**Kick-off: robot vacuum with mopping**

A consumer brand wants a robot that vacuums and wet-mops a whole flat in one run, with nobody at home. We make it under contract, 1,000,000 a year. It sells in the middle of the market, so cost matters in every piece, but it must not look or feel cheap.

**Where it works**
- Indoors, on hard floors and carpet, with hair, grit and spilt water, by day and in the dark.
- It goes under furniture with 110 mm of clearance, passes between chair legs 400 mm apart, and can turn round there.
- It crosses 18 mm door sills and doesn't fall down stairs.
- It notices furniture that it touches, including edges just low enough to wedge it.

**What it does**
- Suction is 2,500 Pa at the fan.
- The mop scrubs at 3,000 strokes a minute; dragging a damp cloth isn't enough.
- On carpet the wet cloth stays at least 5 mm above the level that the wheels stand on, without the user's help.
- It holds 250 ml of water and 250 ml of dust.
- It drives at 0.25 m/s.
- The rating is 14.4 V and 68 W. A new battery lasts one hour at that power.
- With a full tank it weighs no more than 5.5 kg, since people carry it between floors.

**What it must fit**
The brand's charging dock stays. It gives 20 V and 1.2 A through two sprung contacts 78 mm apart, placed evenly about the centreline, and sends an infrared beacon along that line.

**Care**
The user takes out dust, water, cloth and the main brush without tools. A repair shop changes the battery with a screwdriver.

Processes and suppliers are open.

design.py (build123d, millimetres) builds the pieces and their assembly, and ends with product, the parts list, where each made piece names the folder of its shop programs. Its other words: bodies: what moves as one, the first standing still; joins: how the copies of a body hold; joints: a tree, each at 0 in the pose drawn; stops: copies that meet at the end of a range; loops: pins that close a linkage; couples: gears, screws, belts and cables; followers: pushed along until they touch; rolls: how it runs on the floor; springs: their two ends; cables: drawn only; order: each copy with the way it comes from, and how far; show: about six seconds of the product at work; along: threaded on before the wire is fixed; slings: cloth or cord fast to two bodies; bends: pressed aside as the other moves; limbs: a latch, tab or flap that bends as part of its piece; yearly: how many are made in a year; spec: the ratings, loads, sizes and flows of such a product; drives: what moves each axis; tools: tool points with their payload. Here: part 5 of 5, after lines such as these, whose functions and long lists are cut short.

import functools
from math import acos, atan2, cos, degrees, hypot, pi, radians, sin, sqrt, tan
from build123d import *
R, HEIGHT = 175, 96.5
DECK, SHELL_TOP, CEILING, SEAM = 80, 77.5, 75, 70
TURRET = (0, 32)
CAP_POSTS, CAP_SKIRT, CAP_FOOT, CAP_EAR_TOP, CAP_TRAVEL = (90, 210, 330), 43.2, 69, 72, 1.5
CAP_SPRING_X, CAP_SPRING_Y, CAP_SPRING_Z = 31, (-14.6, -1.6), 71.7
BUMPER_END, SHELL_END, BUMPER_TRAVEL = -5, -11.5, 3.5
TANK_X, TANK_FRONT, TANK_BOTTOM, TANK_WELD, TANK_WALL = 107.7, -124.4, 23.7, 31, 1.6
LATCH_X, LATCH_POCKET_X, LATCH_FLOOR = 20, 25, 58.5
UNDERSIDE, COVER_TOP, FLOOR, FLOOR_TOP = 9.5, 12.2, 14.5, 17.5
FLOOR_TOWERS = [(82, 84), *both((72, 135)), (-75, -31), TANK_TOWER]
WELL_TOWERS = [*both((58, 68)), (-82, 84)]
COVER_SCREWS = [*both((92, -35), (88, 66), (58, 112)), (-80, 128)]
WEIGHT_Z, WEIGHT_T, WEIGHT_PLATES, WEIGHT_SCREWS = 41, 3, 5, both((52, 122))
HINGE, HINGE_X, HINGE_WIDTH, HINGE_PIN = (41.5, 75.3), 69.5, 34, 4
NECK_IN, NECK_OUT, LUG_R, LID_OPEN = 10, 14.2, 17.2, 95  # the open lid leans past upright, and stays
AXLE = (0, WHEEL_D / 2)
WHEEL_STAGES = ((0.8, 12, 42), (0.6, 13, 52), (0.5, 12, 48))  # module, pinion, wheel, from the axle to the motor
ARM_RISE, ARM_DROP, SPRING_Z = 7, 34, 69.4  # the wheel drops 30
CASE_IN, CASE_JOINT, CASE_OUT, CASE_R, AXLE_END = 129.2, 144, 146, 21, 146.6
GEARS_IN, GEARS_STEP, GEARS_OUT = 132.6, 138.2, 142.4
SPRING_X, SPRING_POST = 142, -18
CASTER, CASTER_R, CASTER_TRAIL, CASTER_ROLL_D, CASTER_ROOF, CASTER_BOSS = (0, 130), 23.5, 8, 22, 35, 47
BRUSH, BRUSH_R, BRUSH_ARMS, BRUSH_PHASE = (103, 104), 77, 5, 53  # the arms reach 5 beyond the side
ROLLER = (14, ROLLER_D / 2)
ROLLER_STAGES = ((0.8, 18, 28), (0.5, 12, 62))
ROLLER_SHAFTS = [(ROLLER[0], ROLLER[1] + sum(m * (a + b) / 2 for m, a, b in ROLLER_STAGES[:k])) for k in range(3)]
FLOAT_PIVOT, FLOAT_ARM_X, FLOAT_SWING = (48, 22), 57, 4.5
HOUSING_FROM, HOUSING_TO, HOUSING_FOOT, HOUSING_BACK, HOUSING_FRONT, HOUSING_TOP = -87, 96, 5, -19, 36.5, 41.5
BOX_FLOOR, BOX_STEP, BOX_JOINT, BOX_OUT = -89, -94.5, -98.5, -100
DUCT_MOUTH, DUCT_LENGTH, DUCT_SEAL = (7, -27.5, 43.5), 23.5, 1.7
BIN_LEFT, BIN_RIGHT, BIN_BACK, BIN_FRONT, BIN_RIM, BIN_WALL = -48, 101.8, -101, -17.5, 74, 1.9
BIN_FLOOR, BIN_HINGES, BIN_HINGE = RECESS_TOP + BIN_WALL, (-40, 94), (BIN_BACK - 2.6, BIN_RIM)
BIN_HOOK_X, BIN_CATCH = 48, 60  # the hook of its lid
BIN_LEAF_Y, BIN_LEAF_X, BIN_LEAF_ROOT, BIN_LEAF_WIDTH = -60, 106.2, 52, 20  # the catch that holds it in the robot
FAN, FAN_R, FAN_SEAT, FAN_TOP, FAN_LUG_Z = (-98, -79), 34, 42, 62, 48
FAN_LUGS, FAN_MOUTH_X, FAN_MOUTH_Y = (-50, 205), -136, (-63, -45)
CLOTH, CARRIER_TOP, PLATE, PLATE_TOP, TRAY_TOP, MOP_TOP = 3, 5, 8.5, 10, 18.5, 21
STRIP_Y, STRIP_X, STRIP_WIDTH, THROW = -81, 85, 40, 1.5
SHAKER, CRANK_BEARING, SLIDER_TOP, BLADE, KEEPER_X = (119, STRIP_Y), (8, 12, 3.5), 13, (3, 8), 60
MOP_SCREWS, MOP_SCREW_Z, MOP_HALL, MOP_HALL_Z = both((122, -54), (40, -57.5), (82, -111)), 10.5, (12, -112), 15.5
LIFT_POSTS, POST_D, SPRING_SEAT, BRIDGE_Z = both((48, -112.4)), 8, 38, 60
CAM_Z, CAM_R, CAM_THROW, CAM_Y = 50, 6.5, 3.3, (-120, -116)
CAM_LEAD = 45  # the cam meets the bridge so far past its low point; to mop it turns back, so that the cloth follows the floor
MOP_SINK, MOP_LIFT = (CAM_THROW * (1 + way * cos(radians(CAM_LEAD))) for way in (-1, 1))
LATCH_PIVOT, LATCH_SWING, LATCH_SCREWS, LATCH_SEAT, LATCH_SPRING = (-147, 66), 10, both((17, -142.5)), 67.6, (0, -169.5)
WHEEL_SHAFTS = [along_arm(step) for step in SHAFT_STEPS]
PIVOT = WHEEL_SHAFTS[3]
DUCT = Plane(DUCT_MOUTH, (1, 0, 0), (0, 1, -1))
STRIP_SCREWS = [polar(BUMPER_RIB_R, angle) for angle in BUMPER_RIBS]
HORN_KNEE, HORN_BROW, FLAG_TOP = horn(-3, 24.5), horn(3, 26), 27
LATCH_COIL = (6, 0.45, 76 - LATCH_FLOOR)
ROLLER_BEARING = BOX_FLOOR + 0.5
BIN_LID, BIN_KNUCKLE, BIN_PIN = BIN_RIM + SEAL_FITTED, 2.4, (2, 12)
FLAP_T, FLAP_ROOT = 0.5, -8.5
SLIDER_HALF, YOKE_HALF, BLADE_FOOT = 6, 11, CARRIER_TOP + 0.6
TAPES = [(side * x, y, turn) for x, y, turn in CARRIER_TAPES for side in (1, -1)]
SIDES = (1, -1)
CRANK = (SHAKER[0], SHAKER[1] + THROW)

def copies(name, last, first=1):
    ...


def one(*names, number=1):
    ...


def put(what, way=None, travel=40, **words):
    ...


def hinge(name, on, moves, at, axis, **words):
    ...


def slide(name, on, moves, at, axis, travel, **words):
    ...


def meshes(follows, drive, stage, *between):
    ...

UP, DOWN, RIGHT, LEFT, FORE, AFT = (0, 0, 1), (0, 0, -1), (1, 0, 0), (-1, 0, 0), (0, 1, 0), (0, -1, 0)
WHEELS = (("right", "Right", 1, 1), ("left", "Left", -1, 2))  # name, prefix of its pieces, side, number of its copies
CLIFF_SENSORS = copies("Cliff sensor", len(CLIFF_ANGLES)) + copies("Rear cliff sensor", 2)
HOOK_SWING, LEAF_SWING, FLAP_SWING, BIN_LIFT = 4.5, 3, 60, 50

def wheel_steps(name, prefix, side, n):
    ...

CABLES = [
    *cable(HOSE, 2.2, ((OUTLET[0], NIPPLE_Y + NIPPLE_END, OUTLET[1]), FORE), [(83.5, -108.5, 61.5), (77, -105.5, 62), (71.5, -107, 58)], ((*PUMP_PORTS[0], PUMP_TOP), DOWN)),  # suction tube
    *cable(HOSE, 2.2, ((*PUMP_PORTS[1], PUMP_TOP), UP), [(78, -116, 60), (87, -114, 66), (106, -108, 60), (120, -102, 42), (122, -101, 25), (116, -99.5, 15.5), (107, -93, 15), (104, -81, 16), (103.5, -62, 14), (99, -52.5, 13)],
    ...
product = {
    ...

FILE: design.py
    "joints": [
        *[joint for name, _, side, _ in WHEELS for joint in (
            hinge(f"{name} arm", "frame", f"{name} arm", (side * CASE_IN, *PIVOT), RIGHT, range=[0, ARM_DROP], lifted=True),
            hinge(f"{name} wheel", f"{name} arm", f"{name} wheel", (side * CASE_IN, *AXLE), RIGHT),
            hinge(f"{name} second gear", f"{name} arm", f"{name} second gear", (side * GEARS_STEP, *WHEEL_SHAFTS[1]), RIGHT),
            hinge(f"{name} first gear", f"{name} arm", f"{name} first gear", (side * GEARS_STEP, *WHEEL_SHAFTS[2]), RIGHT),
            hinge(f"{name} rotor", f"{name} arm", f"{name} rotor", (side * CASE_IN, *PIVOT), RIGHT))],
        hinge("caster swivel", "frame", "caster", (*CASTER, CASTER_ROOF), UP),
        hinge("caster roller", "caster", "caster roller", (0, CASTER[1] - CASTER_TRAIL, CASTER_ROLL_D / 2), RIGHT),
        hinge("side brush", "frame", "side brush", (*BRUSH, FLOOR_TOP), UP),
        hinge("roller float", "frame", "roller housing", (0, *FLOAT_PIVOT), RIGHT, range=[-FLOAT_SWING, FLOAT_SWING], lifted=True, holds_by="load"),
        hinge("roller", "roller housing", "roller", (0, *ROLLER), RIGHT),
        hinge("roller step gear", "roller housing", "roller step gear", (BOX_STEP, *ROLLER_SHAFTS[1]), RIGHT),
        hinge("roller rotor", "roller housing", "roller rotor", (HOUSING_FROM, *ROLLER_SHAFTS[2]), RIGHT),
        hinge("fan", "frame", "impeller", (*FAN, FAN_TOP), UP),
        hinge("lidar", "frame", "lidar rotor", (*TURRET, 65), UP),
        slide("bumper", "frame", "bumper", (0, R, FLOOR), AFT, (0, BUMPER_TRAVEL)),  # it also gives 3 to either side
        hinge("lid", "frame", "lid", (0, *HINGE), LEFT, range=[0, LID_OPEN], holds_by="hand"),
        slide("turret cap", "frame", "turret cap", (*TURRET, CAP_FOOT), AFT, (0, CAP_TRAVEL)),  # it also gives to either side
        slide("bin", "frame", "bin", (0, BIN_BACK, BIN_RIM), UP, (0, BIN_LIFT), comes_out=True, after={"lid": LID_OPEN, "bin catch": LEAF_SWING}, holds_by="hand"),
        hinge("bin lid", "bin", "bin lid", (BIN_HINGES[0], *BIN_HINGE), RIGHT, range=[0, 180], after={"lid": LID_OPEN, "bin catch": LEAF_SWING, "bin": BIN_LIFT, "bin hook": HOOK_SWING}, holds_by="hand"),
        slide("tank", "frame", "tank", (0, TANK_FRONT, TANK_BOTTOM), AFT, (0, 60), comes_out=True, after={"latch": LATCH_SWING}),
        hinge("latch", "tank", "latch", (0, *LATCH_PIVOT), RIGHT, range=[0, LATCH_SWING]),
        hinge("lift cam", "frame", "lift cam", (0, CAM_Y[1], CAM_Z), FORE, range=[-CAM_LEAD, 180 - CAM_LEAD]),
        slide("mop lift", "frame", "mop", (0, LIFT_POSTS[0][1], SPRING_SEAT), UP, (-MOP_SINK, MOP_LIFT)),
        hinge("mop eccentric", "mop", "mop eccentric", (*SHAKER, MOP_TOP), UP),
        hinge("crank roller", "mop eccentric", "crank roller", (*CRANK, SLIDER_TOP), UP),
        slide("slider", "mop", "slider", (0, STRIP_Y, PLATE_TOP), RIGHT, (-THROW, THROW)),
        slide("mop strip", "mop", "mop strip", (0, STRIP_Y, CARRIER_TOP), RIGHT, (-THROW, THROW)),
    ],
    "limbs": [
        {"name": "bin catch", "of": "Bin-1", "box": [[BIN_LEAF_X - 2.5, BIN_LEAF_Y - BIN_LEAF_WIDTH, BIN_LEAF_ROOT + 1], [BIN_LEAF_X + 2, BIN_LEAF_Y + BIN_LEAF_WIDTH, DECK]],
         "at": [BIN_LEAF_X - 1, BIN_LEAF_Y, BIN_LEAF_ROOT + 1], "axis": AFT, "range": [0, LEAF_SWING]},
        {"name": "bin hook", "of": "Bin lid-1", "box": [[BIN_HOOK_X - 8, BIN_FRONT, BIN_CATCH - 4], [BIN_HOOK_X + 8, BIN_FRONT + 3, BIN_LID - 0.1]],
         "at": [BIN_HOOK_X, BIN_FRONT + 1.7, BIN_LID], "axis": RIGHT, "range": [0, HOOK_SWING]},
        {"name": "bin flap", "of": "Bin flap-1", "box": [[-35, FLAP_ROOT, -1], [35, 11, 1]], "at": list(DUCT.from_local_coords((0, FLAP_ROOT, -BIN_WALL - FLAP_T))), "axis": LEFT, "range": [0, FLAP_SWING]},
    ],
    "stops": [
        *[{"joint": f"{name} arm", "at": at, "between": one(f"{prefix} gear case", f"{prefix} hood")} for name, prefix, _, _ in WHEELS for at in (0, ARM_DROP)],
        {"joint": "roller float", "at": -FLOAT_SWING, "between": one("Roller housing", "Chassis")},
        {"joint": "roller float", "at": FLOAT_SWING, "between": one("Roller housing", "Bottom cover")},
        *[{"joint": "bumper", "at": at, "between": one("Bumper strip", "Chassis")} for at in (0, BUMPER_TRAVEL)],
        *[{"joint": "turret cap", "at": at, "between": one("Turret cap", "Chassis")} for at in (0, CAP_TRAVEL)],
        *[{"joint": "bin lid", "at": at, "between": one(piece, "Bin")} for at, piece in ((0, "Bin gasket"), (180, "Bin lid"))],
        {"joint": "lid", "at": 0, "between": one("Lid", "Top shell")},
        {"joint": "lid", "at": LID_OPEN, "between": one("Lid", "Top shell")},
        {"joint": "latch", "at": 0, "between": one("Latch", "Latch plate")},
        {"joint": "latch", "at": LATCH_SWING, "between": one("Latch", "Tank")},
    ],
    "couples": [
        *[couple for name, _, _, n in WHEELS for couple in (
            meshes(f"{name} second gear", f"{name} wheel", WHEEL_STAGES[0], f"Second gear-{n}", f"Output gear-{n}"),
            meshes(f"{name} first gear", f"{name} second gear", WHEEL_STAGES[1], f"First gear-{n}", f"Second gear-{n}"),
            meshes(f"{name} rotor", f"{name} first gear", WHEEL_STAGES[2], f"Motor pinion-{n}", f"First gear-{n}"))],
        meshes("roller step gear", "roller", ROLLER_STAGES[0], "Roller step gear-1", "Roller drive gear-1"),
        meshes("roller rotor", "roller step gear", ROLLER_STAGES[1], "Motor pinion-3", "Roller step gear-1"),
    ],
    "loops": [{"between": ["slider", "crank roller"], "type": "slot", "at": [*CRANK, SLIDER_TOP - 1], "axis": UP, "along": FORE},
              {"between": ["mop strip", "slider"], "type": "slot", "at": [0, STRIP_Y, BLADE_FOOT + 1], "axis": UP, "along": FORE}],
    "slings": [["Mop cloth-1", "mop", "mop strip"]],
    "followers": [{"joint": "mop lift", "between": one("Lift bridge", "Lift cam"), "toward": -1}],
    "bends": [*[[leaf, "Bumper-1"] for leaf in copies("Bumper spring", 2) + copies("Switch lever", 2)], *[[f"Drop lever-{n}", f"{prefix} gear case-1"] for _, prefix, _, n in WHEELS],
              one("Cap lever", "Turret cap"), one("Roller duct", "Roller housing"), one("Roller duct", "Bin"), one("Inlet duct", "Bin")],
    "springs": [
        *[{"copy": f"Wheel spring-{n}", "from": ["frame", [side * SPRING_X, SPRING_POST, SPRING_Z]], "to": [f"{name} arm", [side * SPRING_X, HORN_KNEE[0], SPRING_Z]]} for name, _, side, n in WHEELS],
        *[{"copy": f"Mop spring-{n}", "from": ["mop", [*place, MOP_TOP]], "to": ["frame", [*place, SPRING_SEAT]]} for n, place in enumerate(LIFT_POSTS, 1)],
        *[{"copy": f"Cap spring-{n}", "from": ["frame", [side * CAP_SPRING_X, CAP_SPRING_Y[0], CAP_SPRING_Z]], "to": ["turret cap", [side * CAP_SPRING_X, CAP_SPRING_Y[1], CAP_SPRING_Z]]} for n, side in enumerate(SIDES, 1)],
        {"copy": "Latch spring-1", "from": ["tank", [*LATCH_SPRING, LATCH_FLOOR]], "to": ["latch", [*LATCH_SPRING, LATCH_FLOOR + LATCH_COIL[2]]]},
    ],
    "rolls": {"along": FORE, "wheels": [["right wheel", "Tyre-1"], ["left wheel", "Tyre-2"], ["caster roller", "Caster roller-1"]]},
    "drives": [
        *[{"joint": f"{name} wheel", "by": one("Wheel motor", "Wheel motor shaft", number=n), "rated": 0.25, "peak": 0.7, "speed": 480} for name, _, _, n in WHEELS],
        {"joint": "roller", "by": one("Roller motor", "Roller motor shaft"), "rated": 0.06, "peak": 0.1, "speed": 7800},
        {"joint": "side brush", "by": one("Brush drive", "Brush stub"), "rated": 0.03, "peak": 0.06, "speed": 1980},
        {"joint": "fan", "by": one("Fan", "Impeller"), "rated": 0.012, "peak": 0.02, "speed": 108000},
        {"joint": "lidar", "by": one("Lidar base", "Lidar rotor"), "rated": 0.005, "peak": 0.01, "speed": 1800},
        {"joint": "mop eccentric", "by": one("Mop motor", "Mop motor shaft"), "rated": 0.005, "peak": 0.015, "speed": 18000},
        {"joint": "lift cam", "by": one("Lift motor", "Lift shaft"), "rated": 0.06, "peak": 0.15, "speed": 180},
    ],
    "tools": [{"on": "Mop cloth-1", "at": [0, STRIP_Y - STRIP_WIDTH, 0], "payload_kg": 0.05},  # the water in a soaked cloth
              {"on": "Tank base-1", "at": [0, -147, 45], "payload_kg": 0.3}, {"on": "Bin-1", "at": [30, -62, 45], "payload_kg": 0.1}],  # a full tank and a full bin
    "cables": CABLES,
    "order": [
        put(one("Chassis")),
        {"group": "caster", "steps": [put(one("Caster shell")), put(one("Caster stem"), UP), put(one("Caster roller"), DOWN), put(one("Caster pin"), RIGHT)]},
        put(["@caster"], DOWN, 50), put(one("Stem clip"), AFT, 8),
        put(CLIFF_SENSORS + copies("Charging pad", 2), DOWN, 50), put(one("Battery socket"), UP),
        put(copies("Hall switch", 2), UP, 50), put(copies("Hall screw", 2), UP, 50),
        *[put([plate], UP) for plate in copies("Counterweight", WEIGHT_PLATES)], put(copies("Weight screw", 2), UP),
        put(one("Carpet washer"), UP), put(one("Carpet sensor"), UP), put(one("Carpet cover"), UP), put(copies("Carpet screw", 2), UP),
        put(copies("Bumper spring", 2), FORE), put(copies("Spring screw", 2), FORE),
        put(one("Brush drive", "Brush stub"), UP, 60), put(copies("Brush drive screw", 3), UP),
        *[put(one("Bumper switch", "Switch lever", number=n), UP) for n in (1, 2)], put(copies("Switch screw", 4), UP),
        *[step for wheel in WHEELS for step in (wheel_steps(*wheel), put([f"@{wheel[0]} arm"], UP, 80), put(one(f"{wheel[1]} hood"), UP))],
        put(copies("Hood screw", 6), UP), *[put(one("Drop switch", "Drop lever", number=n), UP) for n in (1, 2)], put(copies("Drop switch screw", 4), UP), put(copies("Wheel spring", 2), UP),
        put(one("Dock receiver", "Wall sensor", "Speaker"), UP, 50), put(copies("Receiver screw", 2) + one("Wall sensor screw"), UP),
        {"group": "mop plate", "steps": [put(one("Mop plate")), put(one("Drip tee", "Drip elbow"), UP)]},
        {"group": "mop", "steps": [
            put(one("Mop cover")), put(one("Mop motor", "Mop motor shaft"), UP), put(copies("Mop motor screw", 2), DOWN),
            {"group": "crank", "steps": [put(one("Eccentric")), put(one("Crank bearing inner", "Crank bearing outer"), DOWN)]}, put(["@crank"], DOWN), put(["Hall switch-3"], DOWN), put(["Hall screw-3"], DOWN),
            put(one("Slider"), DOWN), put(["@mop plate"], DOWN), put(copies("Mop screw", len(MOP_SCREWS)), DOWN), put(copies("Mop spring", 2), UP, 45)]},
        put(["@mop"], DOWN, 60),
        {"group": "lift drive", "steps": [put(one("Lift motor", "Lift shaft")), put(one("Lift cam"), AFT)]},
        put(["@lift drive"], UP), put(copies("Lift motor screw", 2), UP), put(one("Lift bridge"), UP), put(copies("Bridge screw", 2), UP),
        put(one("Pump"), UP, 50), put(copies("Pump screw", 2), UP), put(one("Nipple"), AFT), put(one("Nipple nut"), FORE, 8),
        put(one("Inlet duct"), UP, 50),
        {"group": "fan", "steps": [put(one("Fan", "Impeller")), put(one("Outlet duct"), LEFT), put(one("Outlet foam"), LEFT)]},
        put(["@fan"], UP), put(copies("Fan screw", 2), UP),
        {"group": "roller module", "steps": [
            put(one("Roller housing")),
            {"group": "roller drive", "steps": [
                put(one("Roller gearbox")), put(one("Drive bearing inner", "Drive bearing outer"), LEFT), put(one("Step gear pin"), LEFT),
                {"group": "roller motor", "steps": [put(one("Roller motor", "Roller motor shaft")), put(["Motor pinion-3"], LEFT)]},
                put(["@roller motor"], RIGHT), put(copies("Roller motor screw", 2), LEFT), put(one("Roller drive gear"), LEFT), put(one("Roller step gear"), LEFT),
                put(one("Gearbox cover"), LEFT), put(copies("Gearbox cover screw", 2), LEFT)]},
            put(["@roller drive"], LEFT, 50), put(copies("Gearbox screw", 2), LEFT)]},
        put(["@roller module"], DOWN, 80), put(one("Roller duct"), path=[[0, -20, 20], [0, 0, 50]]),
        put(one("Cap switch", "Cap lever"), UP), put(copies("Cap switch screw", 2), UP),
        put(one("Lidar base", "Lidar rotor"), UP), put(copies("Lidar screw", 4), UP), put(one("Turret cap"), UP, 50), put(copies("Cap spring", 2), UP),
        put(one("Main board"), UP), put(one("Shield"), UP), put(copies("Board screw", 4), UP),  # every lead but the key board's is plugged in now
        {"group": "vent panel", "steps": [put(one("Left side panel")), put(one("Vent mesh"), RIGHT)]},
        put(["@vent panel"], LEFT), put(one("Right side panel"), RIGHT),
        {"group": "tank", "steps": [
            put(one("Tank")), put(one("Outlet valve"), FORE), put(one("Check valve"), path=[[0, -3.2, 0], [-20, 0, 0], [0, 0, -40]]),
            {"group": "tank base", "steps": [put(one("Tank base")), put(one("Strainer"), UP), put(["Magnet-2"], DOWN)]}, put(["@tank base"], DOWN),
            {"group": "fill plug", "steps": [put(one("Fill plug")), put(one("Duckbill"), DOWN)]}, put(["@fill plug"], UP),
            put(one("Latch spring"), UP), put(one("Latch"), UP), put(one("Latch plate"), UP), put(copies("Latch screw", 2), UP)]},
        put(["@tank"], AFT, 70),
        {"group": "top", "steps": [put(one("Top shell")), put(one("Key board"), DOWN), put(copies("Key board screw", 2), DOWN)]},
        put(["@top"], UP), put(copies("Shell screw", len(FLOOR_TOWERS + WELL_TOWERS)) + copies("Side screw", 4), DOWN, 70),
        {"group": "bumper", "steps": [put(one("Bumper")), put(one("Nose window"), AFT), put(one("Side window"), LEFT)]},
        put(["@bumper"], FORE, 190), put(one("Bumper strip"), DOWN), put(copies("Strip screw", len(STRIP_SCREWS)), DOWN),
        put(one("Battery"), DOWN, 50), put(one("Battery plug"), DOWN, 50),
        put(one("Bottom cover"), DOWN), put(copies("Cover screw", len(COVER_SCREWS)), DOWN),
        {"group": "side brush", "steps": [put(one("Brush hub")), put(one("Brush arms"), UP)]},
        put(["@side brush"], DOWN), put(one("Brush screw"), DOWN),
        {"group": "roller", "steps": [
            put(one("Roller tube")), put(one("Roller fins"), RIGHT, 170), put(one("Drive cap"), LEFT), put(one("Idle cap"), RIGHT),
            put(one("Idle bearing inner", "Idle bearing outer"), RIGHT), put(one("Idle block"), RIGHT)]},
        put(["@roller"], turn={"at": [ROLLER_BEARING + 5.2, *ROLLER], "axis": list(FORE), "angle": 7.5}, path=[[4.7, 0, -0.6], [0, 0, -45]]),
        {"group": "guard", "steps": [put(one("Roller guard")), put(one("Guard lip"), DOWN)]},
        put(["@guard"], DOWN),
        {"group": "bin", "steps": [
            put(one("Bin")), put(one("Magnet"), UP, 50), put(one("Bin flap"), path=[[0, -6, 6], [0, 0, 45]]),
            {"group": "filter", "steps": [put(one("Filter")), put(one("Filter seal"), AFT)]}, put(["@filter"], UP, 50),
            {"group": "bin lid", "steps": [put(one("Bin lid")), put(one("Bin gasket"), DOWN)]}, put(["@bin lid"], UP), put(one("Bin pin"), LEFT, 20), put(["Bin pin-2"], RIGHT, 20)]},
        put(["@bin"], UP, 60),
        put(one("Lid", "Key strip", "Light guide"), UP), put(one("Front panel"), UP),
        {"group": "carrier", "steps": [
            put(one("Mop carrier")), put(copies("Carrier catch", 2) + ["Mop strip-1", "Magnet-3"], UP), put(copies("Strip keeper", 2), UP),
            put(copies("Carrier tape", len(TAPES)) + copies("Strip tape", 2), DOWN), put(one("Mop cloth"), DOWN)]},
        put(["@carrier"], AFT, 140),
    ],
    "show": [
        {"light": True, "move": {"lidar": 540, "fan": 1440}, "seconds": 0.8, "steady": True},
        {"move": {"roll": 250, "lidar": 1800, "fan": 4320, "roller": -2160, "side brush": 1080, "mop eccentric": 2880}, "seconds": 2, "steady": True},
        {"move": {"lift cam": 180 - CAM_LEAD, "lidar": 2340, "fan": 5760, "roller": -2880, "side brush": 1440}, "seconds": 0.8},
        {"move": {"roll": 400, "lidar": 3240, "fan": 7920, "roller": -4320, "side brush": 2160}, "seconds": 1.2, "steady": True},
        {"move": {"bumper": BUMPER_TRAVEL, "turret cap": CAP_TRAVEL}, "seconds": 0.2},
        {"move": {"roll": 330, "bumper": 0, "turret cap": 0, "lift cam": 0, "lidar": 3600}, "seconds": 0.7},
        {"move": {"lid": LID_OPEN}, "seconds": 0.8},
    ],
    "spec": {"size": [350, 353, HEIGHT], "grams": 4700, "volts": 14.4, "watts": 68,
             "flows": [{"of": "air", "bar": 0.025, "in": [DUCT_MOUTH[0], -5, 24], "out": [DUCT_MOUTH[0], -60, 55], "open": {"bin flap": FLAP_SWING}, "bore": 4},  # from the roller into the bin
                       {"of": "air", "bar": 0.025, "in": [BIN_LEFT + 30, -92, 50], "out": [FAN_MOUTH_X - 3, -54, 50], "bore": 4}],  # from the filter through the fan
             "work": [{"drive": "lift cam", "by": "motor", "out": "mop lift", "travel": 5, "newtons": 8, "rated": 60}]},
}
